**Kick-off: soft-covered walking humanoid for hire**

A rental firm wants a full-size humanoid robot that walks on two legs and has two five-finger hands. It will greet and accompany people in care homes, museums and trade fairs. Units change site every few days. They get hugged, leaned on, knocked and trucked about, and the firm mends them in its own workshop. We plan to build 100 a year.

What it has to do:

- Stand 1,650 mm tall and weigh no more than 80 kg with its batteries.
- Walk on level, dry indoor floors, taking its whole weight on one leg in each stride. It also sits on a chair, bows, waves and offers a hand.
- Carry 3 kg in each hand, and hold that out at arm's length for a handover of a few seconds. Its fingertips must reach at least 600 mm from the shoulder.
- Run for 3 hours on a charge. The hirer's staff change the batteries without tools.
- Keep every circuit below 60 V DC.
- Feel soft at the chest and in the palms, notice a touch on head, chest and arms, and show no cables outside.
- Have a stop button on its body.

What it has to fit:

- The firm's stands, which hold the robot by a 50 mm wide lifting strap. The strap also catches it when it stumbles; allow for five times its weight.
- The site's network, by an ordinary RJ45 lead.

Staff hang the robot up or sit it down before they switch it off.

A failed joint drive must be exchangeable in the workshop with hand tools, and the new one must come back to the same zero position without a measuring rig.

Please come back with a layout, the joint loads, the pieces and how each is made, and an honest list of what still needs testing.

## Design

### What 86 kg does to each joint

I size the joints for the limits: an 80 kg robot with 3 kg in each hand. Link masses are estimates: 14 kg a leg, 5.5 kg an arm, 41 kg above the waist.

| Load case | Needed, N·m | Rated / peak |
|---|---|---|
| Hip roll, on one leg | (58 × 0.146 + 14 × 0.292) × 9.81 = 123 | 110 / 220 |
| Hip pitch, rising from a chair | 58 × 9.81 × 0.2 / 2 = 57 | 125 / 360 |
| Knee, one leg, bent 35° | 86 × 9.81 × 0.13 = 110 | 125 / 360 |
| Ankle pitch, weight 150 mm ahead | 86 × 9.81 × 0.15 = 127 | 67 / 158 |
| Ankle roll, weight 40 mm aside | 86 × 9.81 × 0.04 = 34 | 40 / 94 |
| Waist pitch, both arms out with 3 kg | 6 × 9.81 × 0.624 + 11 × 9.81 × 0.25 = 64 | 78 / 183 |
| Waist roll, 15° | 47 × 9.81 × 0.2 × sin 15° = 24 | 57 / 134 |
| Shoulder, 3 kg at arm's length | 3 × 9.81 × 0.624 + 5.5 × 9.81 × 0.25 = 32 | 32 / 75 |
| Elbow and upper-arm yaw | 3 × 9.81 × 0.378 + 2 × 9.81 × 0.2 = 15 | 17 / 42 |
| Wrist pitch and roll | 3 × 9.81 × 0.13 + 0.5 = 4.3 | 6 / 17 |

Waist yaw (50 / 140) turns about an upright axis. Hip yaw (50 / 140) leans with the thigh, and at 18° takes 123 × sin 18° = 38. Neck and forearm twist (6 / 17) carry less than the wrist.

### One drive in five sizes

The body has 31 axes: six in each leg, three in the waist, seven in each arm and two in the neck. One drive design in five diameters (48, 68, 80, 100 and 130 mm) serves them all, so the workshop stocks five housings. Each has a frameless motor, a one-stage cycloidal reducer, a crossed roller bearing and a hollow shaft for the wires. The largest gives 3.2 × 47 × 0.85 = 128 N·m all day, and is rated at 125. One dowel clocks the housing in its link and another the output, so a new drive, once its encoder is set, returns to its zero.

### Four places where the obvious layout fails

| Chosen | Alternative | Why it loses |
|---|---|---|
| Knee drive in mid thigh, with a link | Drive on the knee axis | 430 instead of 256 mm below the hip: (430/256)² = 2.8 times the drive's inertia about the hip |
| Two ankle drives in the calf, with rods to the heel | Drives on the ankle axes | The axis is 50 mm above the floor. An 80 mm drive reaches 40 below it, into the foot plate, whose top is 36 below |
| Hip roll geared 93 to 1 | The 43 to 1 of the other 100 mm drives | 1.4 × 43 × 0.85 = 51 N·m all day. In a walk, 123 for about 45 % of the time heats the motor like a steady 123 × √0.45 = 83 |
| Shoulder wires wound in a clock spring | Wires straight through the drive | 170° each way, at 360° per metre, needs 470 mm. Only 160 lie between the shoulder's centre and the battery bay |

### The knee link pulls hardest at the ends of its range

Crank and knee lever are both 40 mm long, so the torque passes one to one. They are set so that the lever arm is 40 × sin 25° = 17 mm at both ends of the 130° range. There the peak torque pulls with 360 / 0.017 = 21 kN. The link's bar is 22 by 10 mm, which gives 97 MPa; its 16 by 10 mm bushes see 133 MPa. Round each bush only 12 by 10 mm are left: 177 MPa, of about 500 at yield; fatigue there has to be worked out. The link runs outside the drive's output face, so a bridge on the thigh plate carries a second bearing beyond it, and that bearing takes about two thirds of the pull.

Ankles and waist each tilt on a cross, worked by two cranks and rods. Together the cranks pitch it; against each other they roll it. A pair gives its full torque to either axis, not to both at once.

### Hands

Each hand has twelve bought servos, with clutches that slip in a knock. Shared by four fingers, 3 kg is 7.4 N each; at 50 mm from the knuckle that is 0.37 N·m of the 0.5 rated. A milled metal cheek takes each servo's torque into the nylon link.

### What people touch

Foam 6 mm thick in front and 4 on the flanks covers the belly and the middle of the breast, and silicone pads line the palms. The other covers are painted shells. Ten touch foils under the covers sense 31 zones.

### Materials and processes at 100 robots a year

| Pieces | Material | Process, and what it asks |
|---|---|---|
| Drive housings, flanges, shafts | Aluminium 7075-T6 | Turned; a housing's seats are bored in one chucking |
| Leg, arm, waist and neck frames, chest back plate, handle | Aluminium 7075-T6 | Milled from plate; inside corners take a cutter's radius |
| Rest of chest frame, head chassis | Aluminium 6061-T6 | Milled from plate |
| Drive end shields and caps | Aluminium 6061-T6 | Turned |
| Hip drums; shoulder cones | 7075-T6; 6061-T6 | Turned from tube |
| Pivot pins | Stainless steel 420 | Turned, hardened, ground |
| Ankle and waist rods | Steel 42CrMo4 | Turned, with right- and left-hand threads |
| Thigh, calf and forearm covers, hip roll caps, shoe uppers, chest pad, belly cover | PC-ABS | Injection moulded; one draw, with draft |
| Small or wrap-round covers, palms, finger links | PA12 | Sintered from powder, painted; undercuts are free |
| Soles; palm pads; chest padding | Rubber; silicone; foam | Moulded |
| Wrist links; cable tubes; brow window; light strip; boards | Phosphor bronze; stainless steel 304; acrylic; resin; FR4 | Milled; ground; cut from sheet; cast; etched |

Motors, reducers, bearings, rod ends, servos, computers, camera and batteries are bought.

### Power and wires

Two 585 Wh packs hold 1,170 Wh. At 80 % of their capacity they still feed 936 / 3 = 312 W for three hours; packs of 468 Wh would do so only when new. Their bay stands 33 mm out of the back, as shoulders, neck and waist leave it no room inside, and the back cover has a rounded rim about it. The packs slide in behind a hatch with two latches. A shunt regulator opens at 56 V and burns what braking gives back beyond the load. Two power wires and a CAN pair run from drive to drive down each limb, through hollow shafts where the joint twists.

### Assembly and service

1. Build and run in each drive.
2. Build legs and arms, with their covers. The knee bridge goes on after crank and link.
3. Fit the waist drive to the pelvis.
4. Assemble the chest with its shoulder roots, neck and boards, and pin it to the waist cross.
5. Add hip drives, legs and arms, then the covers of pelvis, trunk and head, the handle, packs and hatch.

For service, the covers unscrew and most drives come out by their own screws; wires that pass through a drive are first released from their plugs. For hip pitch the hip drum comes off too, for hip yaw the thigh head, for the knee its bridge, for neck yaw the battery bay, and for shoulder pitch the chest's back plate and the shoulder's root. The waist yaw drive sits under the waist cross, whose pressed pins must be drawn first. The elbow and wrist roll drives have a sleeve glued on, so a new drive there needs a new sleeve.

### Against the brief

- **Height 1,650 mm:** met; 50 + 435 + 430 + 190 + 415 + 130.
- **80 kg:** likely on the 72.4 kg mass budget, but not shown: the 7.6 kg left must also take the parts that the model lacks. The first robot is to be weighed.
- **Walking, sitting, gestures:** each joint's peak torque and range suffice; gait to be tested. Hip roll on one leg, and ankle pitch with the weight on the toes, exceed their all-day ratings, so the robot may stride but not pose there for long. Nor may it hold a 30° bow with both loads out: the waist then needs 64 + 47 × 9.81 × 0.2 × sin 30° = 110 N·m. Weight on a corner of the toes asks 127/158 + 34/94 = 1.2 times what an ankle's two drives give at their peak, so the gait must avoid it. With the toes fully down the knee folds to 125°.
- **3 kg at arm's length:** met for a handover. The shoulder is then at its all-day rating.
- **Reach 600 mm:** met, 714 mm.
- **3 hours:** to be tested. To run so long at a mean draw of 310 W, and still at 80 % of their capacity, the packs need 310 × 3 / 0.8 = 1,163 Wh. They have 1,170, which lasts 3.8 hours when they are new.
- **Battery change without tools:** met; two slide latches free the hatch, and the packs pull off their plugs.
- **Below 60 V:** met by the 56 V limit while the fuses hold; braking peaks to be tested. A blown limb fuse, though, parts its drives from the regulator, so their boards need an overvoltage clamp of their own.
- **Soft chest and palms, touch, no cables outside:** missed at the sides of the breast, which are hard shell, and for touch on the breast: the chest foil lies 5 to 95 mm above the waist cross, at the belly, and must reach higher. The rest is met. The sides need the same foam, but an arm raised forward passes close to them. How far the shell must go back for the foam has to be worked out. Whether wires show in the gaps of fully bent joints is to be checked. The ankle rods run open at the heel, a place to pinch a finger. A soft gaiter from calf to shoe must cover them. Its cut and its fixing have to be worked out, as it must follow 40° of pitch and 22° of roll and not get caught between the rods.
- **Stop button:** missed as a safe stop. There is one on the lower back, so it is reached from behind. There are no brakes, so a standing robot folds when it is pressed and needs its strap. So that it doesn't fall on anyone, the button must cut the arms at once, but legs and waist only after a timed crouch, so deep that the robot rests on its folded legs; that takes a second contactor. The crouch is to be tested, and so is whether the robot stays upright there without power. The timer's circuit and the depth of the crouch have to be worked out. A second button must be in reach from the front, with a raised collar. Its place has to be worked out too, and it must wait for the crouch, or the robot could fold onto whoever presses it. On the lower back, where the hands meet in a hug, stop and power button each sit in a collar that stands 7 mm above them. Without it a hug could press either, and both cut the drives.
- **Strap, 50 mm wide, five times the weight:** the handle's bar has 64 mm for it. There 3.9 kN on a 71 mm lever, held 10.5 mm from the pads' edge, puts 13 kN in each M8 screw, of about 35. The path from there to the legs has to be calculated, then tested.
- **RJ45:** met, in the upper back.
- **Hugs, leaning, knocks, trucking:** not shown. Standing over its ankles, it tips backward at a steady push of 72.4 × 9.81 × 0.092 / 1.36 = 48 N at the shoulders, unless it leans in or steps. That response, the shocks on drives and covers, and a transport case have to be worked out.
- **Drive exchange and zero:** screws and dowels place a new drive, but its encoder ring is glued on at any angle. Its driver board must have the zero stored before delivery; to be tried in the workshop. At waist yaw the four pins pressed into the waist cross come out first. With a plain bore they would stay stuck, so each has an M5 thread to draw it by, wide enough for its M4 screw to pass. The fit holds a pin with about 0.15 × 85 × π × 11 × 22 = 9.7 kN, and an M5 screw of class 12.9 bears 13.8. A screw clamp presses opposite pins back in.

Other weak spots: the clock spring's life is untested. Wires in the short hollow shafts, worst at forearm twist and upper-arm yaw, twist more than 360° per metre and need a life test. Pushed too far, a joint without a hard stop tears its wires, and a leg without power drops the robot. So the yaw joints of hip, waist and neck meet milled lugs 2° past their range. At the hip drive's peak 140 / 0.045 = 3.1 kN press on 27 mm² there, which gives 115 MPa. Shoulder pitch, upper-arm yaw and forearm twist have no hard stops, and each needs one. Links and covers leave 3 mm at most beside those drives' faces, so the place and shape of their stops have to be worked out. The remaining joints have none drawn either; where their links meet, and whether that spares the wires, must be calculated. Cost has not been worked out.

The model that follows lacks the stop circuit, the drives' overvoltage clamps, the front button, the gaiters, the hard stops of shoulder pitch, upper-arm yaw and forearm twist, the foam at the sides of the breast and the breast's touch foil. I hold back its release until they are in it.

design.py (build123d, millimetres) builds the pieces and their assembly, and ends with product, the parts list, where each made piece names the folder of its shop programs. Its other words: bodies: what moves as one, the first standing still; joins: how the copies of a body hold; joints: a tree, each at 0 in the pose drawn; loops: pins that close a linkage; couples: gears, screws, belts and cables; cables: drawn only; order: each copy with the way it comes from, and how far; show: about six seconds of the product at work; yearly: how many are made in a year; spec: the ratings, loads, sizes and flows of such a product; drives: what moves each axis; tools: tool points with their payload; balances: it walks, flies, swims or balances; tolerances: datums, sizes and fits that matter, by piece. Part 1 of 6:

FILE: design.py
"""Soft-covered bipedal humanoid, 1,650 mm tall: 31 body axes and two hands of 12.

Each link is drawn as the robot stands straight with its arms down: X forward, Y to its left, Z up,
about the joint that carries it."""

import math
from collections import defaultdict
from functools import cache
from typing import NamedTuple

from build123d import *


# ---------------------------------------------------------------- skeleton
ANKLE_HEIGHT = 50
SHANK = 435  # knee to ankle
THIGH = 430  # hip to knee
HIP_Y = 146  # centre line of each leg
HIP_PITCH_Y = 99  # output face of the hip pitch drive
HIP_ROLL_X = -73  # output face of the hip roll drive
HIP_YAW_Z = -98  # output face of the hip yaw drive, at the seam round the thigh
KNEE_DRIVE_Z = -256  # the knee drive lies in mid thigh
KNEE_DRIVE_Y = 32
KNEE_CRANK = 40  # crank and knee lever, the short sides of a parallelogram
KNEE_LEVER_ANGLE = 25  # behind the shank's axis
ANKLE_DRIVE_X = -21  # output faces of both ankle drives
ANKLE_DRIVE_Z = (-102, -186)
CRANK, WAIST_CRANK = 32, 42  # ankle and waist cranks
HEEL_X, HEEL_Y = -42, 14  # lug that takes the ankle rods
WAIST_YAW_Z = 88  # above the hips
WAIST_Z = 190  # waist cross above the hips
WAIST_DRIVE = (38, 92, 85)  # output face of the left waist drive, from the cross
WAIST_EAR = (56, 64)  # inner and outer face of the waist fork's ears
WAIST_BAR = 36  # half length of the bar that takes the waist rods
SHOULDER = (-20, 186, 258)  # where pitch, roll and yaw axes meet, from the waist cross
SHOULDER_RISE = 28  # the pitch axis rises outward
SHOULDER_FACE = 60  # pitch drive's output face, from the shoulder's centre
SHOULDER_ROLL_X = 33
ARM_YAW_Z = -95
UPPER_ARM = 246
ELBOW_Y = 28
TWIST_Z = -68
WRIST_DRIVE_Y, WRIST_DRIVE_Z = 25, -160
WRIST_CRANK = 20
FOREARM = 248
WRIST_ROLL_X = 27
DECK_Z = 323  # top of the chest frame
NECK_Z = 415  # neck pitch axis, from the waist cross
NECK_Y = 28

# ---------------------------------------------------------------- pose, degrees
POSE = defaultdict(float, {
    "waist yaw": 5,
    "left hip pitch": -18, "left hip roll": 1, "left knee": 35, "left ankle pitch": -17, "left ankle roll": -1,
    "right hip pitch": -18, "right hip roll": 1, "right knee": 35, "right ankle pitch": -17, "right ankle roll": -1,
    "left shoulder pitch": 3, "left shoulder roll": 9, "left elbow": -11,
    "right shoulder pitch": 8, "right shoulder roll": 102, "right arm yaw": 90, "right elbow": -72, "right wrist pitch": 6,
})
for _side, _curl in (("left", 18), ("right", 10)):
    POSE.update({f"{_side} {finger} {joint}": _curl for finger in ("index", "middle", "ring", "little") for joint in ("knuckle", "tip")})
    POSE.update({f"{_side} thumb swing": 50, f"{_side} thumb base": -5, f"{_side} thumb knuckle": 12, f"{_side} thumb tip": _curl})


# ---------------------------------------------------------------- rotary drives
class Drive(NamedTuple):
    """One size of joint module. Its output face lies on z = 0 and its body below."""

    od: int
    length: int  # mounting face to rear cap
    plate: int  # thickness of the link that it is screwed to
    screw: int  # thread of the mounting and output screws
    mount: tuple  # circle and number of the mounting screws
    output: tuple  # circle and number of the output screws
    nose: int  # pilot of the housing
    head: int  # output flange
    pilot: int  # pilot of the output flange
    bearing: tuple  # crossed roller bearing: bore, outside, width
    gear: tuple  # cycloidal set of one stage: pin ring's outside, pin circle, width
    ratio: int  # lobes of each disc; the ring has one pin more, and the output turns against the motor
    carrier: tuple  # thickness of its front plate and of each of the two discs; their bore, over the eccentric's rollers; circle and diameter of its posts
    motor: tuple  # stator's outside, bore, stack, length over the windings, rotor's bore
    ball: tuple  # rotor bearings: bore, outside, width
    tube: int  # cable tube's outside
    cap_screw: float
    motor_torque: float  # N m, all day
    rated: int  # N m at the output, after a loss of 15 % in the reducer
    peak: int
    speed: int  # degrees a second
    grams: tuple  # bearing's outer and inner ring, pin ring, carrier, eccentric, stator, rotor
    variant: str = ""  # of the cycloidal set

    @property
    def throw(self):
        """Of the eccentric."""
        return round(0.375 * self.gear[1] / (self.ratio + 1), 2)

    @property
    def disc_fronts(self):
        first = self.gear_front - self.carrier[0] - DISC_GAP
        return first, first - self.carrier[1] - DISC_GAP

    @property
    def discs_back(self):
        return self.disc_fronts[1] - self.carrier[1]

    @property
    def ball_boss(self):
        """Radius round a rotor bearing, inside the rotor."""
        return min(self.ball[1] / 2 + 1.6, self.motor[4] / 2 - 0.3)

    @property
    def bearing_press(self):
        """Round the output bearing's outer ring; its bevelled retaining ring keeps it clamped when the housing is warm."""
        return round(0.0004 * self.bearing[1], 3)

    @property
    def seat(self):
        return -self.plate - 1

    @property
    def bearing_front(self):
        return self.seat - LIP

    @property
    def gear_front(self):
        return self.bearing_front - self.bearing[2]

    @property
    def gear_back(self):
        return self.gear_front - self.gear[2]

    @property
    def overhang(self):
        return (self.motor[3] - self.motor[2]) / 2

    @property
    def stack_front(self):
        return self.gear_back - 1 - self.overhang

    @property
    def stack_back(self):
        return self.stack_front - self.motor[2]

    @property
    def shield_front(self):
        return self.stack_back - self.overhang - 1

    @property
    def board_front(self):
        return self.shield_front - SHIELD_WEB - BOARD_GAP

    @property
    def board_back(self):
        return self.board_front - BOARD

    @property
    def back(self):
        return self.seat - self.length

    @property
    def cap_circle(self):
        return (self.od + self.motor[0]) / 2

    @property
    def ring(self):
        """Radius of the link round the mounting screws."""
        return math.ceil((self.mount[0] + COUNTERBORE[self.screw]) / 2 + 1.2)

    @property
    def disc(self):
        """Radius of the link round the output screws."""
        return math.ceil((self.output[0] + COUNTERBORE[self.screw]) / 2 + 1.5)


D48 = Drive(48, 48, 6, 3, (42, 4), (24, 4), 33, 29, 12, (20, 36, 8), (37, 31.5, 10), 73, (2.5, 3, 14.5, 21, 3), (40, 25.5, 8, 15, 17), (8, 14, 4), 6, 2, 0.1, 6, 17, 345, (23, 17, 24, 44, 5, 48, 19))
D68 = Drive(68, 57, 6, 3, (62, 4), (37, 6), 52, 46, 25, (30, 55, 10), (56, 48, 13), 41, (3.5, 4, 22, 34, 5), (60, 43, 10, 19, 33), (10, 19, 5), 8, 2, 0.5, 17, 42, 345, (72, 48, 64, 140, 18, 140, 55))
D80 = Drive(80, 58, 7, 4, (73, 4), (46, 6), 62, 56, 32, (40, 65, 10), (66, 57, 13), 51, (3, 4, 26, 41, 6), (70, 51, 10, 20, 40), (12, 21, 5), 10, 2.5, 0.75, 32, 75, 400, (93, 67, 85, 200, 25, 192, 72))
D100 = Drive(100, 68, 8, 5, (90, 4), (58, 6), 77, 70, 40, (50, 80, 13), (81, 72, 15), 43, (4, 4.5, 32, 51, 8), (85, 63, 13, 24, 51), (15, 28, 7), 12, 3, 1.4, 50, 140, 690, (160, 110, 125, 370, 42, 330, 125))
D130 = Drive(130, 77, 10, 6, (119, 6), (80, 6), 101, 92, 50, (70, 100, 13), (110, 96, 17), 47, (4, 5.5, 42, 70, 10), (115, 87, 18, 30, 72), (17, 30, 7), 14, 3, 3.2, 125, 360, 400, (200, 150, 290, 760, 95, 760, 290))
DRIVES = (D48, D68, D80, D100, D130)
D100_SLOW = D100._replace(ratio=93, rated=110, peak=220, speed=330, variant=" slow")  # for hip roll, which bears the robot on one leg
# At the largest drive's peak the ring's pins bear 1,500 MPa, each row of the eccentric's rollers 6.5 kN and each rotor bearing 1.6 kN, of 2.55 at rest.
DISC_GAP, CARRIER_POSTS, CARRIER_NEST = 0.2, 8, 2  # beside each disc; the rear plate reaches that far past the retaining ring, inside the windings
TUBE_WALL, TUBE_GROUND, TUBE_PRESS = 0.5, 0.05, 0.025  # the cable tube as drawn; ground off its diameter; tight in the flange
LIP = 2  # holds the output bearing; the pilots are as high
SHIELD_WEB = 2
BOARD_GAP = 2
BOARD = 1.6
CAP_WALL, CAP_HOLE = 1.5, 4  # the hole for the grommet is that much wider than the cable tube, all round
AIR_GAP = 0.6
MAGNET = 1.5  # thickness and width of the encoder rings
WAVE, WAVE_SHEET = 0.7, 0.3  # the rotor's wave washer: fitted height and thickness
WAVES = {48: (3, 0.3), 68: (3, 0.3), 80: (3, 0.45), 100: (4, 0.4), 130: (4, 0.5)}  # their number, and how much higher the washer is drawn
ROTOR_END_GAP = 0.6  # from the rotor's tail to the board; in a knock the washer goes flat first
LEAD_ANGLES = (160, 180, 200)  # the three phase leads
CAP_SCREW, CAP_SCREW_ANGLES = 12, (0, 120, 240)
SLIP, WIDE_SLIP = 0.04, 0.1  # off the shaft of a pilot, a running fit or a bonded seat; from 100 across
PRESS = {4: 0.02, 5: 0.022, 11: 0.033, 14: 0.038, 17: 0.04, 19: 0.042, 21: 0.044}  # of a ground pin in its reamed hole, by its size
JOURNAL = 0.025  # off a pin where it runs in a bush, f7
BUSH_PRESS, BUSH_BORE = 0.05, 0.03  # a wrapped bush is sold that much over its hole; its bore once it is pressed in
KNURL_PRESS = (0.06, 0.09)  # from 12 across; the knurls of eccentric and pin ring stand 0.2 proud and cut their own teeth
BEARING_PRESS, BEARING_SLIDE = 0.012, 0.02  # round the front rotor bearing and inside the output bearing; round the rear rotor bearing
BREAK = 0.4  # lead-in chamfers
DRAFT = 1  # degrees, on the bosses, ribs and edges of mouldings

# ---------------------------------------------------------------- screws: ISO 4762, class 12.9, with a locking patch; clearance to ISO 273
CLEARANCE = {1.6: 1.8, 2: 2.4, 2.5: 2.9, 3: 3.4, 4: 4.5, 5: 5.5, 6: 6.6, 8: 9}
COUNTERBORE = {2: 4.4, 3: 6.2, 4: 7.6, 5: 9.2, 6: 10.6, 8: 13.5}
HEAD = {1.6: 3, 2: 3.8, 2.5: 4.5, 3: 5.5, 4: 7, 5: 8.5, 6: 10, 8: 13}
KEY = {1.6: 1.5, 2: 1.5, 2.5: 2, 3: 2.5, 4: 3, 5: 4, 6: 5, 8: 6}
PITCH = {1.6: 0.35, 2: 0.4, 2.5: 0.45, 3: 0.5, 4: 0.7, 5: 0.8, 6: 1, 8: 1.25}
LENGTH = {2: 12, 3: 8, 4: 10, 5: 12, 6: 16}  # the usual screw of each thread
GRIP = {2: 6, 3: 3, 4: 3, 5: 3.5, 6: 4}  # metal under its head
TAPPING, TAPPING_LENGTH, TAPPING_PILOT = 2.9, 13, 2.2
PAN_HEAD = {2.2: (4.2, 1.8), 2.9: (5.5, 2.4)}  # of a tapping screw: across and high
INSERT, INSERT_LENGTH = 4, 4  # knurled brass insert M3, set hot
DOWEL = {3: (8, 3), 4: (10, 3.5), 5: (12, 4.5), 6: (14, 6), 8: (18, 9)}  # ISO 2338 m6: length, and how far it stands out
DOWEL_PRESS, DOWEL_PLAY = 0.02, 0.03  # its seat is reamed under size, the hole that slips over it over size


def tap_depth(d, grip=None):
    """Drilled depth for the usual screw: three pitches past its tip."""
    return LENGTH[d] - (grip or GRIP[d]) + 3 * PITCH[d]


# ================================================================ drawing aids
CUT, KEEP = Mode.SUBTRACT, Mode.INTERSECT
FAR = 600  # beyond any piece


def polar(radius, angle, centre=(0, 0)):
    return centre[0] + radius * math.cos(math.radians(angle)), centre[1] + radius * math.sin(math.radians(angle))


def rise(run, angle=DRAFT):
    return run * math.tan(math.radians(angle))


def circle_of(diameter, count):
    """Places on a hole circle, straddling its X axis."""
    return [polar(diameter / 2, (k + 0.5) * 360 / count) for k in range(count)]


def dowel_on(diameter, count):
    """The one place on a hole circle, midway between two screws, that clocks a drive and gives its joint a zero."""
    return [polar(diameter / 2, 120 if count == 6 else 180)]


def belt(*wheels):
    """The outline that a belt takes round circles (u, v, radius), anticlockwise. A negative radius is an inside corner, none a sharp one."""
    wheels = [(*w, 0)[:3] for w in wheels]
    runs = []
    for (u0, v0, r0), (u1, v1, r1) in zip(wheels, wheels[1:] + wheels[:1]):
        out = math.degrees(math.atan2(v1 - v0, u1 - u0) - math.acos((r0 - r1) / math.hypot(u1 - u0, v1 - v0)))
        runs.append((polar(r0, out, (u0, v0)), polar(r1, out, (u1, v1)), out))
    edges = []
    for (u, v, r), (_, arrive, before), (leave, end, after) in zip(wheels, runs[-1:] + runs, runs):
        wrap = (after - before) % 360 if r > 0 else -((before - after) % 360)
        if r and 0.01 < abs(wrap) < 359.99:
            edges.append(Edge.make_three_point_arc(arrive, polar(r, before + wrap / 2, (u, v)), leave))
        edges.append(Edge.make_line(leave, end))
    return Face(Wire(edges))


def outline(*corners):
    """A polygon through corners (u, v, radius), anticlockwise, each rounded to its radius."""
    wheels = []
    for before, corner, after in zip(corners[-1:] + corners, corners, corners[1:] + corners[:1]):
        here, radius = Vector(corner[:2]), (*corner, 0)[2]
        a, b = (Vector(before[:2]) - here).normalized(), (Vector(after[:2]) - here).normalized()
        centre = here + (a + b).normalized() * (radius / math.sin(math.radians(a.get_angle(b)) / 2))
        wheels.append((centre.X, centre.Y, math.copysign(radius, b.cross(a).Z)))
    return belt(*wheels)


def both_sides(*corners):
    """The corners of the right half, from the bottom up, and their mirror images."""
    return (*corners, *((-u, *rest) for u, *rest in reversed(corners) if u))


def rect(u0, u1, v0, v1, radius=0):
    return outline((u0, v0, radius), (u1, v0, radius), (u1, v1, radius), (u0, v1, radius))


def disc(radius, u=0, v=0):
    return Face(Wire.make_circle(radius, Plane((u, v, 0))))


def square(size):
    return rect(-size / 2, size / 2, -size / 2, size / 2)


def hexagon(flats):
    return outline(*(polar(flats / math.sqrt(3), 60 * k) for k in range(6)))


def blend(radius, first, *others):
    """Sketches joined into one, with a cutter's radius in the inside corners."""
    joined = first.fuse(*others).faces()[0]
    inside = [v for v in joined.outer_wire().vertices() if sum(joined.is_inside(polar(0.05, 5 + 10 * k, (v.X, v.Y))) for k in range(36)) > 19]
    return joined.fillet_2d(radius, inside) if inside else joined


def lug(radius, reach, half, angle, corner=5.5):
    """A round end about the origin, with a tail of that half width that reaches out at an angle."""
    if half == radius:
        return belt((reach, -half), (reach, half), (0, 0, radius)).rotate(Axis.Z, angle)
    return blend(corner, disc(radius), rect(0, reach, -half, half)).rotate(Axis.Z, angle)


def slot(u0, v0, u1, v1, radius):
    return belt((u0, v0, radius), (u1, v1, radius))


def pad(plane, low, high, *faces, mode=Mode.ADD):
    """Extrudes sketches on a plane from one level to another."""
    extrude([plane.offset(low) * face for face in faces], amount=high - low, dir=plane.z_dir, mode=mode)


def along_x(x0, x1, *faces, mode=Mode.ADD):
    """Sketches in (y, z)."""
    pad(Plane.YZ, x0, x1, *faces, mode=mode)


def along_y(y0, y1, *faces, mode=Mode.ADD):
    """Sketches in (x, z)."""
    pad(Plane.XZ, -y1, -y0, *faces, mode=mode)


def along_z(z0, z1, *faces, mode=Mode.ADD):
    """Sketches in (x, y)."""
    pad(Plane.XY, z0, z1, *faces, mode=mode)


def turn(*corners, plane=Plane.XY, mode=Mode.ADD):
    """Revolves a half section (radius, z, chamfer) about the plane's normal."""
    points = []
    for before, corner, after in zip(corners[-1:] + corners, corners, corners[1:] + corners[:1]):
        here = Vector(corner[0], 0, corner[1])
        if len(corner) > 2:
            points += [here + (Vector(c[0], 0, c[1]) - here).normalized() * corner[2] for c in (before, after)]
        else:
            points.append(here)
    revolve(plane * Face(Wire.make_polygon(points)), axis=Axis(plane.origin, plane.z_dir), mode=mode)


def spot(point, normal):
    """A place on a face, with the way out of it."""
    return Plane(origin=point, z_dir=normal)


def spots(plane, points, level=0):
    return [Plane(origin=plane.from_local_coords((u, v, level)), x_dir=plane.x_dir, z_dir=plane.z_dir) for u, v in points]


def pegs(places, diameter, low, high):
    return [Solid.make_cylinder(diameter / 2, high - low, place.offset(low)) for place in places]


def cones(places, diameter, low, high):
    """Pegs that widen with the draft."""
    return [Solid.make_cone(diameter / 2, diameter / 2 + rise(high - low), high - low, place.offset(low)) for place in places]


def drill(places, diameter, depth, above=0):
    """Holes from above each place to a depth below it."""
    add(pegs(places, diameter, -depth, above), mode=CUT)


def tap(places, d, grip=None):
    drill(places, d, tap_depth(d, grip))


def counterbore(places, d, thickness):
    """Holes for the usual screw in a plate that lies on these places."""
    drill(places, CLEARANCE[d], 0, thickness)
    add(pegs(places, COUNTERBORE[d], GRIP[d], thickness), mode=CUT)


def dowel_seats(places, d):
    length, out = DOWEL[d]
    drill(places, d - DOWEL_PRESS, length - out + 0.6)


def dowel_holes(places, d, thickness):
    drill(places, d + DOWEL_PLAY, 0, thickness)


def pilot_bore(plane, diameter, mouth, end):
    """A bore from one level of a plane to another, with a lead-in at its mouth."""
    r, way = diameter / 2, math.copysign(BREAK, end - mouth)
    turn((0, mouth), (r + BREAK, mouth), (r, mouth + way), (r, end), (0, end), plane=plane, mode=CUT)


def drive_seat(drive, face, sunk=True, lead_in=True):
    """The pilot bore, screw holes and dowel hole of the link that carries a drive's housing. Where no tool reaches the bore's mouth, the pilot's chamfer leads."""
    pilot_bore(face, drive.nose, drive.seat, -1) if lead_in else pad(face, drive.seat, -1, disc(drive.nose / 2), mode=CUT)
    places = spots(face, circle_of(*drive.mount), drive.seat)
    counterbore(places, drive.screw, drive.plate) if sunk else drill(places, CLEARANCE[drive.screw], 0, drive.plate)
    dowel_holes(spots(face, dowel_on(*drive.mount), drive.seat), drive.screw, drive.plate)


def drive_flange(drive, face, thickness, sunk=True, blind=False):
    """The pilot bore, screw holes and dowel hole of the link that a drive turns; cables pass through the bore, unless it is blind."""
    pilot_bore(face, drive.pilot, 0, LIP + 0.5 if blind else thickness)
    places = spots(face, circle_of(*drive.output))
    counterbore(places, drive.screw, thickness) if sunk else drill(places, CLEARANCE[drive.screw], 0, thickness)
    dowel_holes(spots(face, dowel_on(*drive.output)), drive.screw, thickness)


# ---------------------------------------------------------------- sculpted covers
def section(z, x0, x1, y0, y1, fullness, lean, draft=(0, 0, 0)):
    """An outline across Z. Fullness 2 is an ellipse and 6 nearly square; lean raises its front."""
    points, halves, (pull, parting, angle) = [], ((x1 - x0) / 2, (y1 - y0) / 2), draft
    for k in range(24):
        way = polar(1, 195 + 15 * k)
        r = sum(abs(w) ** fullness for w in way) ** (-1 / fullness)
        at = [low + half * (1 + r * w) for low, half, w in zip((x0, y0), halves, way)]
        run = at[pull] - parting
        at[1 - pull] -= r * way[1 - pull] * rise(run, angle) / (1 + (2 * run / halves[pull]) ** 2)  # the draft fades where the sides turn in
        points.append(Vector(*at, z + lean * at[0]))
    return Wire(Edge.make_spline(points, periodic=True, parameters=list(range(25))))


def closing(row, depth, kind):
    """Rows that round an end off over a depth: as a "dome", a "barrel" about Y, or "flat", with or without an "edge" radius."""
    if kind == "flat":
        return [row]
    z, x0, x1, y0, y1, *rest = row
    rows = []
    for f in (0.15, 0.35, 0.55, 0.72, 0.86, 0.96, 1):
        dx = (1 - f) * (abs(depth) if kind == "edge" else (x1 - x0) / 2)
        dy = dx if kind == "edge" else (y1 - y0) / 2 * (1 - f if kind == "dome" else 0.55 * (1 - f) ** 1.5)
        rows.append((z + depth * (1 - math.sqrt(1 - f * f)), x0 + dx, x1 - dx, y0 + dy, y1 - dy, *rest))
    return rows


def graded(rows, count):
    """Rows at steps that shorten toward the ends, on curves that pass through the given ones and never overshoot them."""
    steps = [math.hypot(b[0] - a[0], max(abs(v - u) for u, v in zip(a[1:5], b[1:5]))) for a, b in zip(rows, rows[1:])]
    rates = [[(v - u) / h for u, v in zip(a, b)] for a, b, h in zip(rows, rows[1:], steps)]
    slopes = [rates[0], *([2 * p * q / (p + q) if p * q > 0 else 0 for p, q in zip(a, b)] for a, b in zip(rates, rates[1:])), rates[-1]]
    out = []
    for i in range(count):
        f = i / (count - 1)
        s, k = (f - 0.11 * math.sin(2 * math.pi * f)) * sum(steps), 0
        while k < len(steps) - 1 and s > steps[k]:
            s, k = s - steps[k], k + 1
        t, h = s / steps[k], steps[k]
        out.append([(1 - t) ** 2 * ((1 + 2 * t) * a + t * h * p) + t * t * ((3 - 2 * t) * b + (t - 1) * h * q) for a, b, p, q in zip(rows[k], rows[k + 1], slopes[k], slopes[k + 1])])
    return out


class Skin(NamedTuple):
    """A smooth body along Z through rows (z, back, front, half width or (right, left), fullness, lean), from the bottom up."""

    rows: tuple
    bottom: tuple = None  # (depth, kind) closes that end; None leaves it open
    top: tuple = None
    sections: int = 14
    draft: tuple = (0, 0, 0)

    def drafted(self, pull, parting=0, angle=1.2):
        """With its sides leaning in from a mould's parting plane, toward a pull along X or Y."""
        return self._replace(draft=(round(abs(pull.Y)), parting, angle * (pull.X + pull.Y)))


@cache
def body(skin, wall=0):
    """The solid of a skin; with a wall, the room inside it, which runs past an open end."""
    rows = [(z, x0, x1, *(y if isinstance(y, tuple) else (-y, y)), n, (*lean, 0)[0]) for z, x0, x1, y, n, *lean in skin.rows]
    near = [(rows[max(k - 1, 0)], rows[min(k + 1, len(rows) - 1)]) for k in range(len(rows))]
    rows = [(r[0], *(r[i] + wall * math.hypot(1, (b[i] - a[i]) / (b[0] - a[0])) * (1 if i % 2 else -1) for i in range(1, 5)), *r[5:]) for r, (a, b) in zip(rows, near)]
    for way, end in ((1, skin.bottom), (-1, skin.top)):
        first, *rest = rows[::way]
        first = (first[0] + way * (wall * (1.6 if end[1] == "edge" else 1) if end else -0.5 * (wall > 0)), *first[1:])
        rows = ((closing(first, way * (end[0] - wall), end[1]) if end else [first]) + rest)[::way]
    return Solid.make_loft([section(*row, skin.draft) for row in graded(rows, skin.sections)])


# ================================================================ rotary drives
def cap_screws(drive, level):
    return spots(Plane.XY, [polar(drive.cap_circle / 2, angle) for angle in CAP_SCREW_ANGLES], level)


def lead_places(drive):
    return [polar((drive.motor[0] + drive.motor[1]) / 4, angle) for angle in LEAD_ANGLES]


class Pins(NamedTuple):
    """The carrier's three drive pins. Screws in them draw carrier and flange against the output bearing's inner ring."""

    circle: int
    d: float
    screw: int

    def places(self, level):
        return spots(Plane.XY, [polar(self.circle / 2, angle) for angle in (0, 120, 240)], level)


PINS = {48: Pins(13, 3.5, 2), 68: Pins(17, 5.5, 3), 80: Pins(22, 7, 4), 100: Pins(29, 9, 5), 130: Pins(37, 12, 6)}
PIN_PLAY, PIN_ROOM = 0.04, 1.5  # across a pin, and over its tip


def retainer(drive):
    """Thickness, groove depth and width of the bevelled ring that wedges pin ring and output bearing against the housing's lip."""
    return (0.8, 0.7, 2.4) if drive.od < 80 else (1.2, 1, 4)


RETAINER_BEVEL = 15  # degrees
RETAINER_GAP = 8  # between its ends, which close as it passes the bore


def groove_root(drive):
    """Both flanks of that ring's groove, at its root."""
    thickness, depth, _ = retainer(drive)
    back = round(drive.gear_back + rise(depth, RETAINER_BEVEL), 2)
    return back, back + thickness + 0.1


class Connector(NamedTuple):
    """A keyed socket on a board, and its plug. The wires pass the drives with their crimp contacts on, one wire to a contact, which then click into the plug and can be released."""

    name: str
    deep: int
    wide: int
    level: float  # of the cables, above the board
    high: float
    amps: int
    pole: int  # of the two power pins, from the middle
    hole: float  # for them, in the board


SMALL, LARGE = Connector("Small", 6, 12, 9.5, 12, 10, 4, 1.2), Connector("Large", 9, 22, 11.5, 13.5, 40, 7, 2)
SENSOR = Connector("Sensor", 3.5, 7.5, 9, 11, 1, 2.25, 0.6)
SOCKET_HEIGHT = 5


class Port(NamedTuple):
    """A socket on a driver board, which faces the drive's axis."""

    kind: Connector
    radius: float
    angle: int
    turned: int = 0

    @property
    def place(self):
        return Rot(0, 0, self.angle) * Pos(self.radius, 0)

    @property
    def pins(self):
        return (*polar(self.radius, self.angle), self.angle + self.turned)


CHAIN_PORTS = {48: (SMALL, 13, 38), 68: (SMALL, 18, 30), 80: (LARGE, 24, 35), 100: (LARGE, 24, 35), 130: (LARGE, 24, 35)}
SENSOR_PORTS = {48: (15, -90), 68: (25.5, 0), 130: (36, 0)}


def ports(drive):
    """The chain arrives at one of two like sockets, 1 and -1, and leaves by the other; their plus pins are neighbours. Socket 0 is for a sensor."""
    kind, radius, angle = CHAIN_PORTS[drive.od]
    sensor = {0: Port(SENSOR, *SENSOR_PORTS[drive.od])} if drive.od in SENSOR_PORTS else {}
    return {1: Port(kind, radius, angle, 180), -1: Port(kind, radius, -angle), **sensor}


def connector_outline(kind, grow=0):
    deep, wide, key = kind.deep / 2 + grow, kind.wide / 2 + grow, min(2.5, kind.deep - 2) + grow
    return outline((-deep, -wide, 0.5), (deep, -wide, key), (deep, wide, key), (-deep, wide, 0.5))


def power_pins(kind, x=0, y=0, angle=0, play=0):
    return [disc((kind.hole - play) / 2, *polar(kind.pole, angle + way, (x, y))) for way in (90, 270)]


def make_socket(kind):
    with BuildPart() as socket:
        along_z(0, SOCKET_HEIGHT, connector_outline(kind))
        along_z(1, SOCKET_HEIGHT, connector_outline(kind, -0.8), mode=CUT)
        along_z(-BOARD, 0, *power_pins(kind, play=0.2))
    return socket.part


def make_plug(kind):
    with BuildPart() as plug:
        along_z(1, SOCKET_HEIGHT, connector_outline(kind, -0.8))
        along_z(SOCKET_HEIGHT, kind.high, connector_outline(kind))
    return plug.part


def make_drive_housing(drive):
    r, lip, nose = drive.od / 2, drive.head / 2 + 0.5, (drive.nose - (SLIP if drive.nose < 100 else WIDE_SLIP)) / 2
    bearing, ring, stator = (drive.bearing[1] - drive.bearing_press) / 2, drive.gear[0] / 2, (drive.motor[0] + SLIP) / 2
    root, (back, front) = ring + retainer(drive)[1], groove_root(drive)
    with BuildPart() as housing:
        turn((lip, drive.seat + LIP), (nose, drive.seat + LIP, BREAK), (nose, drive.seat), (r, drive.seat, BREAK), (r, drive.shield_front - 1, BREAK),
             (stator, drive.shield_front - 1, BREAK), (stator, drive.stack_front), (ring, drive.stack_front, BREAK), (ring, drive.gear_front + 0.2),
             (bearing, drive.gear_front + 0.2, 0.3), (bearing, drive.bearing_front), (lip, drive.bearing_front))
        turn((0, drive.gear_back), (ring, drive.gear_back), (root, back), (root, front), (0, front), mode=CUT)
        tap(spots(Plane.XY, circle_of(*drive.mount), drive.seat), drive.screw)
        dowel_seats(spots(Plane.XY, dowel_on(*drive.mount), drive.seat), drive.screw)
        drill([Plane(p.origin, z_dir=(0, 0, -1)) for p in cap_screws(drive, drive.shield_front - 1)], drive.cap_screw, CAP_SCREW - cap_grip(drive) + 2)
    return housing.part


def cap_grip(drive):
    """Shield, board and cap under the heads of the cap screws."""
    return drive.shield_front - 1 - drive.board_back + CAP_WALL


def make_output_flange(drive):
    """The cable tube's seat is bored in one chucking with the hub, and ends at a shoulder."""
    hub, head, pilot = (drive.bearing[0] + BEARING_PRESS) / 2, drive.head / 2, (drive.pilot - SLIP) / 2
    bore, tube = drive.tube / 2 - TUBE_WALL, (drive.tube - TUBE_GROUND - TUBE_PRESS) / 2
    shoulder = (drive.bearing[0] * 3 + drive.bearing[1]) / 8 - 2  # bears on the inner ring only
    pins = PINS[drive.od]
    with BuildPart() as flange:
        turn((bore, LIP, 0.8), (pilot, LIP, BREAK), (pilot, 0), (head, 0, BREAK), (head, drive.bearing_front + 0.5), (shoulder + 2, drive.bearing_front + 0.5),
             (shoulder + 2, drive.bearing_front), (hub, drive.bearing_front), (hub, drive.gear_front + 0.2, BREAK), (tube, drive.gear_front + 0.2, 0.3),
             (tube, drive.bearing_front), (bore, drive.bearing_front))
        drill(spots(Plane.XY, circle_of(*drive.output)), drive.screw, -drive.bearing_front)
        dowel_seats(spots(Plane.XY, dowel_on(*drive.output)), drive.screw)
        drill(pins.places(drive.bearing_front), pins.d, drive.bearing[2])
        counterbore(pins.places(drive.bearing_front), pins.screw, LIP - drive.bearing_front)
    return flange.part


def make_roller_ring(drive, outer):
    bore, outside, width = drive.bearing
    track, roller, middle = (bore + outside) / 4, width / 4, drive.bearing_front - width / 2
    edge, gap = (outside / 2, 0.25) if outer else (bore / 2, -0.25)
    with BuildPart() as ring:
        turn((edge, drive.bearing_front, 0.5), (edge, drive.gear_front, 0.5), (track + gap, drive.gear_front), (track + gap, middle - roller),
             (track + gap + roller + 0.35 * (not outer), middle), (track + gap, middle + roller), (track + gap, drive.bearing_front))
    return ring.part


def make_pin_ring(drive):
    outside, bore, back = (drive.gear[0] + KNURL_PRESS[1]) / 2, drive.gear[1] / 2, drive.gear_back + retainer(drive)[0]
    with BuildPart() as ring:
        turn((bore, drive.gear_front), (outside, drive.gear_front, BREAK), (outside, back), (bore, back))
    return ring.part


def make_retaining_ring(drive):
    """It sits two thirds down its groove, and springs on as the stack settles."""
    thickness, depth, wide = retainer(drive)
    bore, low, high = drive.gear[0] / 2, drive.gear_back, drive.gear_back + thickness
    outside, bevel = bore + depth * 2 / 3, low + (groove_root(drive)[0] - low) * 2 / 3
    with BuildPart() as ring:
        turn((outside - wide, low), (bore, low), (outside, bevel), (outside, high), (outside - wide, high))
        along_z(low, high, rect(0, FAR, -RETAINER_GAP / 2, RETAINER_GAP / 2), mode=CUT)
    return ring.part


def ball_levels(drive):
    """Front faces of the two rotor bearings, which nest inside the rotor."""
    return drive.gear_back - 1, drive.shield_front - 1 + WAVE + drive.ball[2]


def make_cycloid_carrier(drive):
    """Posts through the two discs tie the front plate, with the drive pins, to the rear plate, with the seat of the front rotor bearing."""
    plate, thick, cam, circle, post = drive.carrier
    front, ball, seat = drive.gear_front, ball_levels(drive)[0], (drive.ball[1] - BEARING_PRESS) / 2
    rim, bore, lip, shoulder = (circle + post) / 2 + 0.5, drive.ball[0] / 2 + 0.7, drive.ball[1] / 2 - 0.7, (drive.bearing[0] * 3 + drive.bearing[1]) / 8
    rear, back, pins = drive.discs_back - DISC_GAP, drive.gear_back - CARRIER_NEST, PINS[drive.od]
    with BuildPart() as carrier:
        along_z(front - plate, front, disc(shoulder) - disc(bore))
        along_z(front - plate, front - 0.5, disc(rim) - disc(bore))
        for level in drive.disc_fronts:
            along_z(level - thick, level, disc(drive.gear[1] / 2 - 0.3) - disc(cam / 2 + drive.throw + 0.1))
        along_z(rear, front - plate, *(disc(post / 2, *place) for place in circle_of(circle, CARRIER_POSTS)))
        turn((lip, rear), (rim, rear), (rim, back, BREAK), (drive.ball_boss, back), (drive.ball_boss, ball - drive.ball[2]), (seat, ball - drive.ball[2], 0.3), (seat, ball), (lip, ball))
        add(pegs(pins.places(front), pins.d - PIN_PLAY, 0, drive.bearing[2] - PIN_ROOM))
        drill(pins.places(front), pins.screw, 1.5, drive.bearing[2])
    return carrier.part


def make_eccentric(drive):
    """Two cams, half a turn apart, each with its row of rollers. It is captive in the carrier, and its hub bears on the rotor bearing's inner ring."""
    bore, (_, thick, cam, *_) = (drive.ball[0] - KNURL_PRESS[drive.ball[0] >= 12]) / 2, drive.carrier
    with BuildPart() as eccentric:
        along_z(ball_levels(drive)[0], drive.disc_fronts[0], disc(drive.ball[0] / 2 + 0.8))
        for level, way in zip(drive.disc_fronts, (1, -1)):
            along_z(level - thick, level, disc(cam / 2, way * drive.throw))
        along_z(drive.back, 0, disc(bore), mode=CUT)
    return eccentric.part


def make_stator(drive):
    outside, bore = drive.motor[0] / 2, drive.motor[1] / 2
    coil_out, coil_in = drive.gear[0] / 2 - 0.7, bore + 1
    front, back = drive.stack_front, drive.stack_back
    with BuildPart() as stator:
        turn((bore, front), (coil_in, front), (coil_in, front + drive.overhang, 1), (coil_out, front + drive.overhang, 1), (coil_out, front), (outside, front),
             (outside, back), (coil_out, back), (coil_out, back - drive.overhang, 0.5), (coil_in, back - drive.overhang, 0.5), (coil_in, back), (bore, back))
        add(pegs(spots(Plane.XY, lead_places(drive)), lead_size(drive), drive.board_back - 0.5, back - 1))  # phase leads
    return stator.part


def lead_size(drive):
    return 0.8 if drive.od < 80 else 1.8


def make_rotor(drive):
    with BuildPart() as rotor:
        along_z(drive.stack_back - 1, drive.stack_front + 1, disc(drive.motor[1] / 2 - AIR_GAP))
        along_z(drive.back, 0, disc(drive.motor[4] / 2), mode=CUT)
    return rotor.part


def make_rotor_shaft(drive):
    journal, bore, hub = drive.ball[0] / 2, (drive.tube + (0.4 if drive.tube < 13 else 0.5)) / 2, (drive.motor[4] - SLIP) / 2
    front, rear = ball_levels(drive)[0] - drive.ball[2], ball_levels(drive)[1]
    tip, tail, shoulder = drive.disc_fronts[0] - 0.3, drive.board_front + ROTOR_END_GAP, journal + 0.8
    with BuildPart() as shaft:
        turn((bore, tip), (journal, tip, 0.3), (journal, front), (shoulder, front), (shoulder, front - 0.6), (hub, front - 0.6, BREAK), (hub, rear + 0.6, BREAK),
             (shoulder, rear + 0.6), (shoulder, rear), (journal, rear), (journal, tail, 0.3), (bore, tail))
    return shaft.part


def make_ball_ring(size, outer):
    """One ring of a ball bearing (bore, outside, width) that stands on z = 0."""
    bore, outside, width = size
    split = bore / 2 + min((outside - bore) * 0.25, 1.45 if width < 7 else 2.1)
    with BuildPart() as ring:
        along_z(0, width, disc(outside / 2 if outer else split))
        along_z(0, width, disc(split + 0.1 if outer else bore / 2), mode=CUT)
    return ring.part


def wave_washer(drive):
    """Outside and bore of the washer that presses on the rear rotor bearing's outer ring."""
    return drive.ball[1] - 0.3, drive.ball[1] - (1.8 if drive.ball[0] < 10 else 3.3)


def make_wave_washer(drive):
    waves, squeeze = WAVES[drive.od]
    swing, low = (WAVE + squeeze - WAVE_SHEET) / 2, drive.shield_front - 1 - squeeze / 2
    rims = [Edge.make_spline([(*polar(d / 2, 15 * k), low + swing + polar(swing, 15 * waves * k)[0]) for k in range(24)], periodic=True) for d in wave_washer(drive)]
    with BuildPart() as washer:
        extrude(Face.make_surface_from_curves(*rims), amount=WAVE_SHEET, dir=(0, 0, 1))
    return washer.part


def make_end_shield(drive):
    """The rear rotor bearing slides in it, against a wave washer."""
    r, spigot, seat, ball = drive.od / 2, (drive.motor[0] - SLIP) / 2, (drive.ball[1] + BEARING_SLIDE) / 2, ball_levels(drive)[1]
    front, back, lip = drive.shield_front, drive.shield_front - SHIELD_WEB, wave_washer(drive)[1] / 2
    with BuildPart() as shield:
        turn((seat, ball, 0.3), (drive.ball_boss, ball), (drive.ball_boss, front), (spigot, front, 0.3), (spigot, front - 1), (r, front - 1), (r, drive.board_front),
             (spigot - 1, drive.board_front), (spigot - 1, back), (lip, back), (lip, front - 1), (seat, front - 1))
        drill(cap_screws(drive, front), CLEARANCE[drive.cap_screw], FAR)
        drill(spots(Plane.XY, lead_places(drive), front), lead_size(drive) + 1.5, FAR)
    return shield.part


def make_encoder_ring(drive, rotor):
    """Ring magnets beside the board's two angle sensors: one on the rotor shaft, one on the cable tube.

    Each sensor sees some of the other ring too. The drive learns that share as it is run in, and its zero with its two dowels as drawn.
    """
    bore = drive.ball[0] if rotor else drive.tube - SLIP
    low = drive.board_front + ROTOR_END_GAP if rotor else drive.board_back - 0.3 - MAGNET
    with BuildPart() as ring:
        along_z(low, low + MAGNET, disc(bore / 2 + MAGNET))
        along_z(low, low + MAGNET, disc((bore + SLIP) / 2), mode=CUT)
    return ring.part


def make_cable_tube(drive):
    """Turns with the output: it carries the output encoder's ring and keeps the cables off the rotor. Ground and pressed in, its tail runs true within 0.05, of 0.2 in the rotor shaft."""
    bore, outside, tail = drive.tube / 2 - TUBE_WALL, (drive.tube - TUBE_GROUND) / 2, drive.board_back - 0.3 - MAGNET
    with BuildPart() as tube:
        along_z(tail, drive.bearing_front, disc(outside) - disc(bore))
    return tube.part


def make_driver_board(drive):
    """The bare board; its parts side, z > 0, faces the rear cap."""
    with BuildPart() as board:
        along_z(0, BOARD, disc(drive.od / 2))
        along_z(0, BOARD, disc(drive.tube / 2 + 0.5), mode=CUT)
        drill(cap_screws(drive, BOARD), CLEARANCE[drive.cap_screw], BOARD)
        drill(spots(Plane.XY, lead_places(drive), BOARD), lead_size(drive) + 0.2, BOARD)
        along_z(0, BOARD, *(pin for port in ports(drive).values() for pin in power_pins(port.kind, *port.pins)), mode=CUT)
    return board.part


def make_drive_cap(drive):
    r, crown, rim = drive.od / 2, (drive.cap_circle - HEAD[drive.cap_screw]) / 2 - 0.3, drive.board_back
    with BuildPart() as cap:
        turn((crown - 1, rim), (r, rim), (r, rim - CAP_WALL), (crown, rim - CAP_WALL), (crown, drive.back, BREAK), (drive.tube / 2 + CAP_HOLE, drive.back),
             (drive.tube / 2 + CAP_HOLE, drive.back + 1), (crown - 1, drive.back + 1))
        drill(cap_screws(drive, rim), CLEARANCE[drive.cap_screw], CAP_WALL)
        for port in ports(drive).values():  # socket windows
            deep, wide = port.kind.deep / 2 + 0.8, port.kind.wide / 2 + 0.8
            along_z(drive.back, drive.back + 1, Rot(180, 0, 0) * port.place * rect(-deep, deep, -wide, wide, 2.1), mode=CUT)
    return cap.part


def make_grommet(drive):
    hole, low = drive.tube / 2 + CAP_HOLE, drive.back
    bore, rim = hole - 2, hole + 1.5
    with BuildPart() as grommet:
        turn((bore, low - 1, 0.6), (rim, low - 1, 0.4), (rim, low), (hole, low), (hole, low + 1), (rim, low + 1), (rim, low + 2, 0.4), (bore, low + 2, 0.6))
    return grommet.part


# ================================================================ standard parts
def make_cap_screw(d, length):
    with BuildPart() as screw:
        turn((0, d), (HEAD[d] / 2, d, d / 10), (HEAD[d] / 2, 0), (d / 2, 0), (d / 2, -length, 0.7 * PITCH[d]), (0, -length))
        along_z(0.45 * d, d, hexagon(KEY[d]), mode=CUT)
    return screw.part


def make_button_screw():
    """ISO 7380, M8."""
    with BuildPart() as screw:
        turn((0, 4.4), (2.9, 4.4), (6.3, 1.8), (7, 0.7), (7, 0), (4, 0), (4, -BALL_SCREW, 0.8), (0, -BALL_SCREW))
        along_z(1.8, 4.4, hexagon(5), mode=CUT)
    return screw.part


def make_lock_nut():
    """ISO 4035, M8."""
    with BuildPart() as nut:
        along_z(0, LOCK_NUT, hexagon(13) - disc(4))
    return nut.part


def make_dowel(d):
    with BuildPart() as dowel:
        turn((0, 0), (d / 2, 0, d / 10), (d / 2, DOWEL[d][0], d / 10), (0, DOWEL[d][0]))
    return dowel.part


def make_insert():
    with BuildPart() as insert:
        along_z(-INSERT_LENGTH, 0, disc(INSERT / 2) - disc(1.5))
    return insert.part


def make_tapping_screw(d, length):
    across, high = PAN_HEAD[d]
    with BuildPart() as screw:
        turn((0, high), (across / 3, high), (across / 2, 0.58 * high), (across / 2, 0), (d / 2, 0), (d / 2, 0.8 * d - length), (d / 10, -length), (0, -length))
        along_z(0.4 * high, high, *(rect(-across / 4, across / 4, -0.3, 0.3).rotate(Axis.Z, angle) for angle in (0, 90)), mode=CUT)
    return screw.part


CIRCLIP, CIRCLIP_GROOVE, CIRCLIP_EDGE = 1, (9.6, 1.1), 1.5  # DIN 471, 10 x 1: thickness; its groove's diameter and width; shaft beyond the groove


def make_circlip():
    bore = CIRCLIP_GROOVE[0] / 2
    with BuildPart() as clip:
        along_z(0, CIRCLIP, disc(bore + 1.4, 0, 0.4), rect(-4.2, 4.2, -FAR, -3) & disc(bore + 3.3))
        along_z(0, CIRCLIP, disc(bore), rect(-1.2, 1.2, -FAR, 0), disc(0.75, 2.7, -6), disc(0.75, -2.7, -6), mode=CUT)
    return clip.part


# ================================================================ where the drives sit: output faces, each in its link's coordinates
def face(origin, out, x_dir):
    return Plane(origin=origin, x_dir=x_dir, z_dir=out)


X, Y, Z = Vector(1, 0, 0), Vector(0, 1, 0), Vector(0, 0, 1)
HIP_PITCH = face((0, HIP_PITCH_Y - HIP_Y, 0), Y, X)
HIP_ROLL = face((HIP_ROLL_X, 0, 0), X, -Z)
HIP_YAW = face((0, 0, HIP_YAW_Z), Z, X)
KNEE_DRIVE = face((0, KNEE_DRIVE_Y, KNEE_DRIVE_Z), Y, Z)
ANKLE_DRIVES = [face((ANKLE_DRIVE_X, 0, z), -X, Z * way) for z, way in zip(ANKLE_DRIVE_Z, (-1, 1))]
WAIST_YAW = face((0, 0, WAIST_YAW_Z), -Z, X)
WAIST_DRIVES = [face((WAIST_DRIVE[0], side * WAIST_DRIVE[1], WAIST_DRIVE[2]), X, Z * side) for side in (1, -1)]
SHOULDER_PITCH = face((0, -SHOULDER_FACE, 0), Y, X)  # in the yoke, whose Y is the pitch axis
SHOULDER_ROLL = face((SHOULDER_ROLL_X, 0, 0), X, -Y)
ARM_YAW = face((0, 0, ARM_YAW_Z), Z, -X)
ELBOW = face((0, ELBOW_Y, -UPPER_ARM), Y, Z)
TWIST = face((0, 0, TWIST_Z), Z, X)
WRIST_DRIVE = face((0, WRIST_DRIVE_Y, WRIST_DRIVE_Z), Y, Z)
WRIST_ROLL = face((WRIST_ROLL_X, 0, 0), X, Z)
NECK_YAW = face((0, 0, DECK_Z - NECK_Z), -Z, X)
NECK_PITCH = face((0, NECK_Y, 0), Y, -Z)


def at_origin(plane):
    """The same drive face, as the link that turns about the origin sees it."""
    return face(plane.z_dir * plane.origin.dot(plane.z_dir), plane.z_dir, plane.x_dir)


# ================================================================ pivots and rods
class Pivot(NamedTuple):
    """A pin in a wrapped, PTFE-lined bush of ISO 3547, whose flange is as thick as its wall."""

    pin: int
    bush: int
    flange: int
    length: float  # over the flange

    @property
    def wall(self):
        return (self.bush - self.pin) / 2

    @property
    def gap(self):
        """Between the two links."""
        return self.wall + PLAY


WRIST_PIVOT, HEEL_PIVOT, CROSS_PIVOT, KNEE_PIVOT = Pivot(6, 8, 12, 4), Pivot(10, 12, 18, 7), Pivot(12, 14, 20, 7), Pivot(20, 23, 30, 11.5)
TOE_PIVOT = Pivot(15, 17, 23, 9)
LINK_PIVOT, BRIDGE_PIVOT = Pivot(16, 18, 0, 10), Pivot(25, 28, 0, 10)  # plain, in the knee link and the knee bridge
PLAY = 0.1  # along a pivot
STUB, STUB_DEPTH = 11, 22  # seat of a waist pin; the 3 kN of the drives' peak press its edge with 62 MPa, and the fit with 85
STUB_SCREW, STUB_SOCKET = (4, 35), (COUNTERBORE[4], 4)  # a screw through each pin holds its shoulder on the cross
JACK_SCREW, JACK_DEPTH = 6, 12  # the thread by which a pin is drawn out
STUB_BORE, STUB_JACK = 4.3, (5, 14)  # a waist pin is drawn by an M5 thread under its screw's head; the M4 screw passes the thread's core
BALL, BALL_NECK, BALL_FOOT, BALL_IN, BALL_OUT = 19, 11, 16, 11, 9  # wide-angle rod end M8; from the ball's centre to its foot and to the screw's head
BALL_SCREW, CRANK_BOSS = 30, 3
EYE, EYE_WIDTH, EYE_SHANK, EYE_REACH, EYE_THREAD = 25, 7, 12.5, 30, 16
ROD, ROD_STUD, ROD_RELIEF, ROD_ENGAGED, LOCK_NUT = 10, 20, 3, 11, 4
ROD_FLATS = (8, 7)  # across and along


def make_bush(pivot):
    """Flange below z = 0, sleeve above."""
    bore, outside = (pivot.pin + BUSH_BORE) / 2, (pivot.bush + BUSH_PRESS) / 2
    flange = [(bore, -pivot.wall), (pivot.flange / 2, -pivot.wall), (pivot.flange / 2, 0)] if pivot.flange else [(bore, 0)]
    end = pivot.length - pivot.wall * bool(pivot.flange)
    with BuildPart() as bush:
        turn(*flange, (outside, 0), (outside, end, 0.3), (bore, end))
    return bush.part


def seat(d, length):
    return d + PRESS[d], length


def journal(d, length):
    return d - JOURNAL, length


def make_pin(steps, bore=0, socket=(), jack=()):
    """Steps (diameter, length) from the tip on z = 0 up. Each passes freely through the holes before its own, and a shoulder stops the pin."""
    corners, top = [], 0
    for d, length in steps:
        corners += [(d / 2, top, 0.15 if top else BREAK), (d / 2, top + length)]
        top += length
    with BuildPart() as pin:
        turn((bore / 2, 0), *corners[:-1], (*corners[-1], BREAK), (bore / 2, top))
        if socket:
            drill([spot((0, 0, top), Z)], *socket)
        if jack:
            drill([spot((0, 0, top), Z)], *jack)
    return pin.part


def make_rod_end_ball():
    """Its wide foot, below, bears on the link."""
    with BuildPart() as ball:
        Sphere(BALL / 2)
        turn((0, BALL_OUT), (BALL_NECK / 2, BALL_OUT), (BALL_NECK / 2, 3 - BALL_IN), (BALL_FOOT / 2, 0.8 - BALL_IN), (BALL_FOOT / 2, -BALL_IN), (0, -BALL_IN))
        along_z(-FAR, FAR, disc(4), mode=CUT)
    return ball.part


def make_rod_end_eye():
    """The ball's bore runs along Y, the shank down Z."""
    with BuildPart() as eye:
        along_y(-EYE_WIDTH / 2, EYE_WIDTH / 2, lug(EYE / 2, 17, 4.5, -90, 2))
        turn((0, -12), (3, -12), (EYE_SHANK / 2, -15), (EYE_SHANK / 2, -EYE_REACH), (0, -EYE_REACH))
        along_z(-EYE_REACH, EYE_THREAD - EYE_REACH, disc(4), mode=CUT)
        Sphere(BALL / 2 + 0.04, mode=CUT)
    return eye.part

def make_push_rod(centres):
    """A turnbuckle: right-hand M8 above, left-hand below. It is set to length by its flats, and a nut locks each rod end."""
    tip = centres / 2 - EYE_REACH + ROD_ENGAGED
    half, (across, along) = tip - ROD_STUD, ROD_FLATS
    end = [(ROD / 2, half, 0.3), (3.1, half), (3.1, half + ROD_RELIEF), (4, half + ROD_RELIEF), (4, tip, 0.8), (0, tip)]
    with BuildPart() as rod:
        turn(*[(r, -z, *c) for r, z, *c in reversed(end)], *end)
        for side in (1, -1):
            along_y(*sorted((side * across / 2, side * ROD)), rect(-ROD, ROD, -along / 2, along / 2), mode=CUT)
    return rod.part


def make_crank(arm):
    """Of the ankles and the waist; its arm points along Y."""
    top = D80.plate + CRANK_BOSS
    with BuildPart() as crank:
        along_z(0, D80.plate, belt((0, 0, D80.disc), (0, arm + 1, BALL_FOOT / 2 + 1)))
        along_z(D80.plate, top, disc(BALL_FOOT / 2, 0, arm))
        drive_flange(D80, CRANK_FLANGE, D80.plate)
        drill([spot((0, arm, top), Z)], 8, top)
    return crank.part


CRANK_FLANGE = Plane.XY.rotated((0, 0, 90))  # the arm stands between two screws


# ================================================================ pelvis and waist
SPINE = 8  # half thickness of the ring between the two hip drums
DRUM, DRUM_SPIGOT, DRUM_FLANGE, DRUM_CIRCLE = 68, 67, 77, 145
SPINE_FRONT, SPINE_CHIN = 80, -52
WAIST_SEAT = 5
PELVIS_FRONT_FIXINGS = [spot((66, 0, SPINE_CHIN), -Z)]
PELVIS_BACK_FIXINGS = [spot((-DRUM_FLANGE, 0, z), -X) for z in (-12, 12)]
IMU_SCREWS = [spot((SPINE_FRONT, 0, z), X) for z in (-10, 14)]
WAIST_COVER_FIXINGS = {way: [spot((way * WAIST_EAR[1], 0, z), X * way) for z in (112,)] for way in (1, -1)}
EAR_HALF, EAR_INSIDE, EAR_OUTSIDE = 28, 52, 65.5  # each ear is a piece of a tube round the waist yaw drive
BAR_FRONT = WAIST_EAR[0] + BALL_FOOT
CHEEK = (44, 51)  # inner and outer face of the chest's cheeks
CROSS_HALF = 11
DRUM_PLACES, DRUM_DOWEL = circle_of(DRUM_CIRCLE, 8), (-DRUM_CIRCLE / 2, 0)


def make_pelvis_spine():
    top = WAIST_YAW_Z - WAIST_SEAT
    with BuildPart() as spine:
        along_y(-SPINE, SPINE, outline((-20, -DRUM_FLANGE, 20), (20, -DRUM_FLANGE, 20), (43, -66, 10), (56, SPINE_CHIN, 10), (74, SPINE_CHIN, 4), (SPINE_FRONT, -20, 20),
                                       (SPINE_FRONT, 26, 20), (58, 58, 20), (40, top), (-40, top), (-58, 58, 20), (-DRUM_FLANGE, 22, 20), (-DRUM_FLANGE, -22, 20), (-56, -56, 20)))
        along_z(top, WAIST_YAW_Z, disc(D100.disc))
        along_z(top - 2, WAIST_YAW_Z - 1, sector(30, 50, 172, 188))  # tab that stops the waist's yaw
        along_y(-SPINE, SPINE, disc(DRUM_SPIGOT), mode=CUT)
        pilot_bore(WAIST_YAW, D100.pilot, 0, 3)
        dowel_holes(spots(WAIST_YAW, dowel_on(*D100.output)), D100.screw, WAIST_SEAT)
        drill(spots(WAIST_YAW, circle_of(*D100.output)), CLEARANCE[5], 0, WAIST_SEAT)
        along_z(60, WAIST_YAW_Z, disc(6), mode=CUT)  # cable ways
        along_x(0, SPINE_FRONT, disc(2.6, 0, 2), mode=CUT)
        drill([spot((x, SPINE, z), Y) for x, z in DRUM_PLACES], 4, 2 * SPINE)
        drill([spot((DRUM_DOWEL[0], SPINE, 0), Y)], 4 - DOWEL_PRESS, 2 * SPINE)
        tap(PELVIS_FRONT_FIXINGS + PELVIS_BACK_FIXINGS + IMU_SCREWS, 3)
    return spine.part


def make_hip_drum():
    """Encloses a hip pitch drive; z = 0 is that drive's output face."""
    foot, bore = SPINE - HIP_PITCH_Y, D130.od / 2 + 0.5
    with BuildPart() as drum:
        turn((D130.nose / 2, -1), (DRUM, -1, 1), (DRUM, foot + GRIP[4]), (DRUM_FLANGE, foot + GRIP[4], BREAK), (DRUM_FLANGE, foot), (DRUM_SPIGOT - WIDE_SLIP / 2, foot),
             (DRUM_SPIGOT - WIDE_SLIP / 2, foot - 2, BREAK), (bore, foot - 2), (bore, D130.seat), (D130.nose / 2, D130.seat, BREAK))
        counterbore(spots(Plane.XY, circle_of(*D130.mount), D130.seat), 6, D130.plate)
        dowel_holes(spots(Plane.XY, dowel_on(*D130.mount), D130.seat), D130.screw, D130.plate)
        drill(spots(Plane.XY, DRUM_PLACES, foot), CLEARANCE[4], 0, GRIP[4])
        dowel_holes(spots(Plane.XY, [DRUM_DOWEL], foot), 4, GRIP[4])
    return drum.part
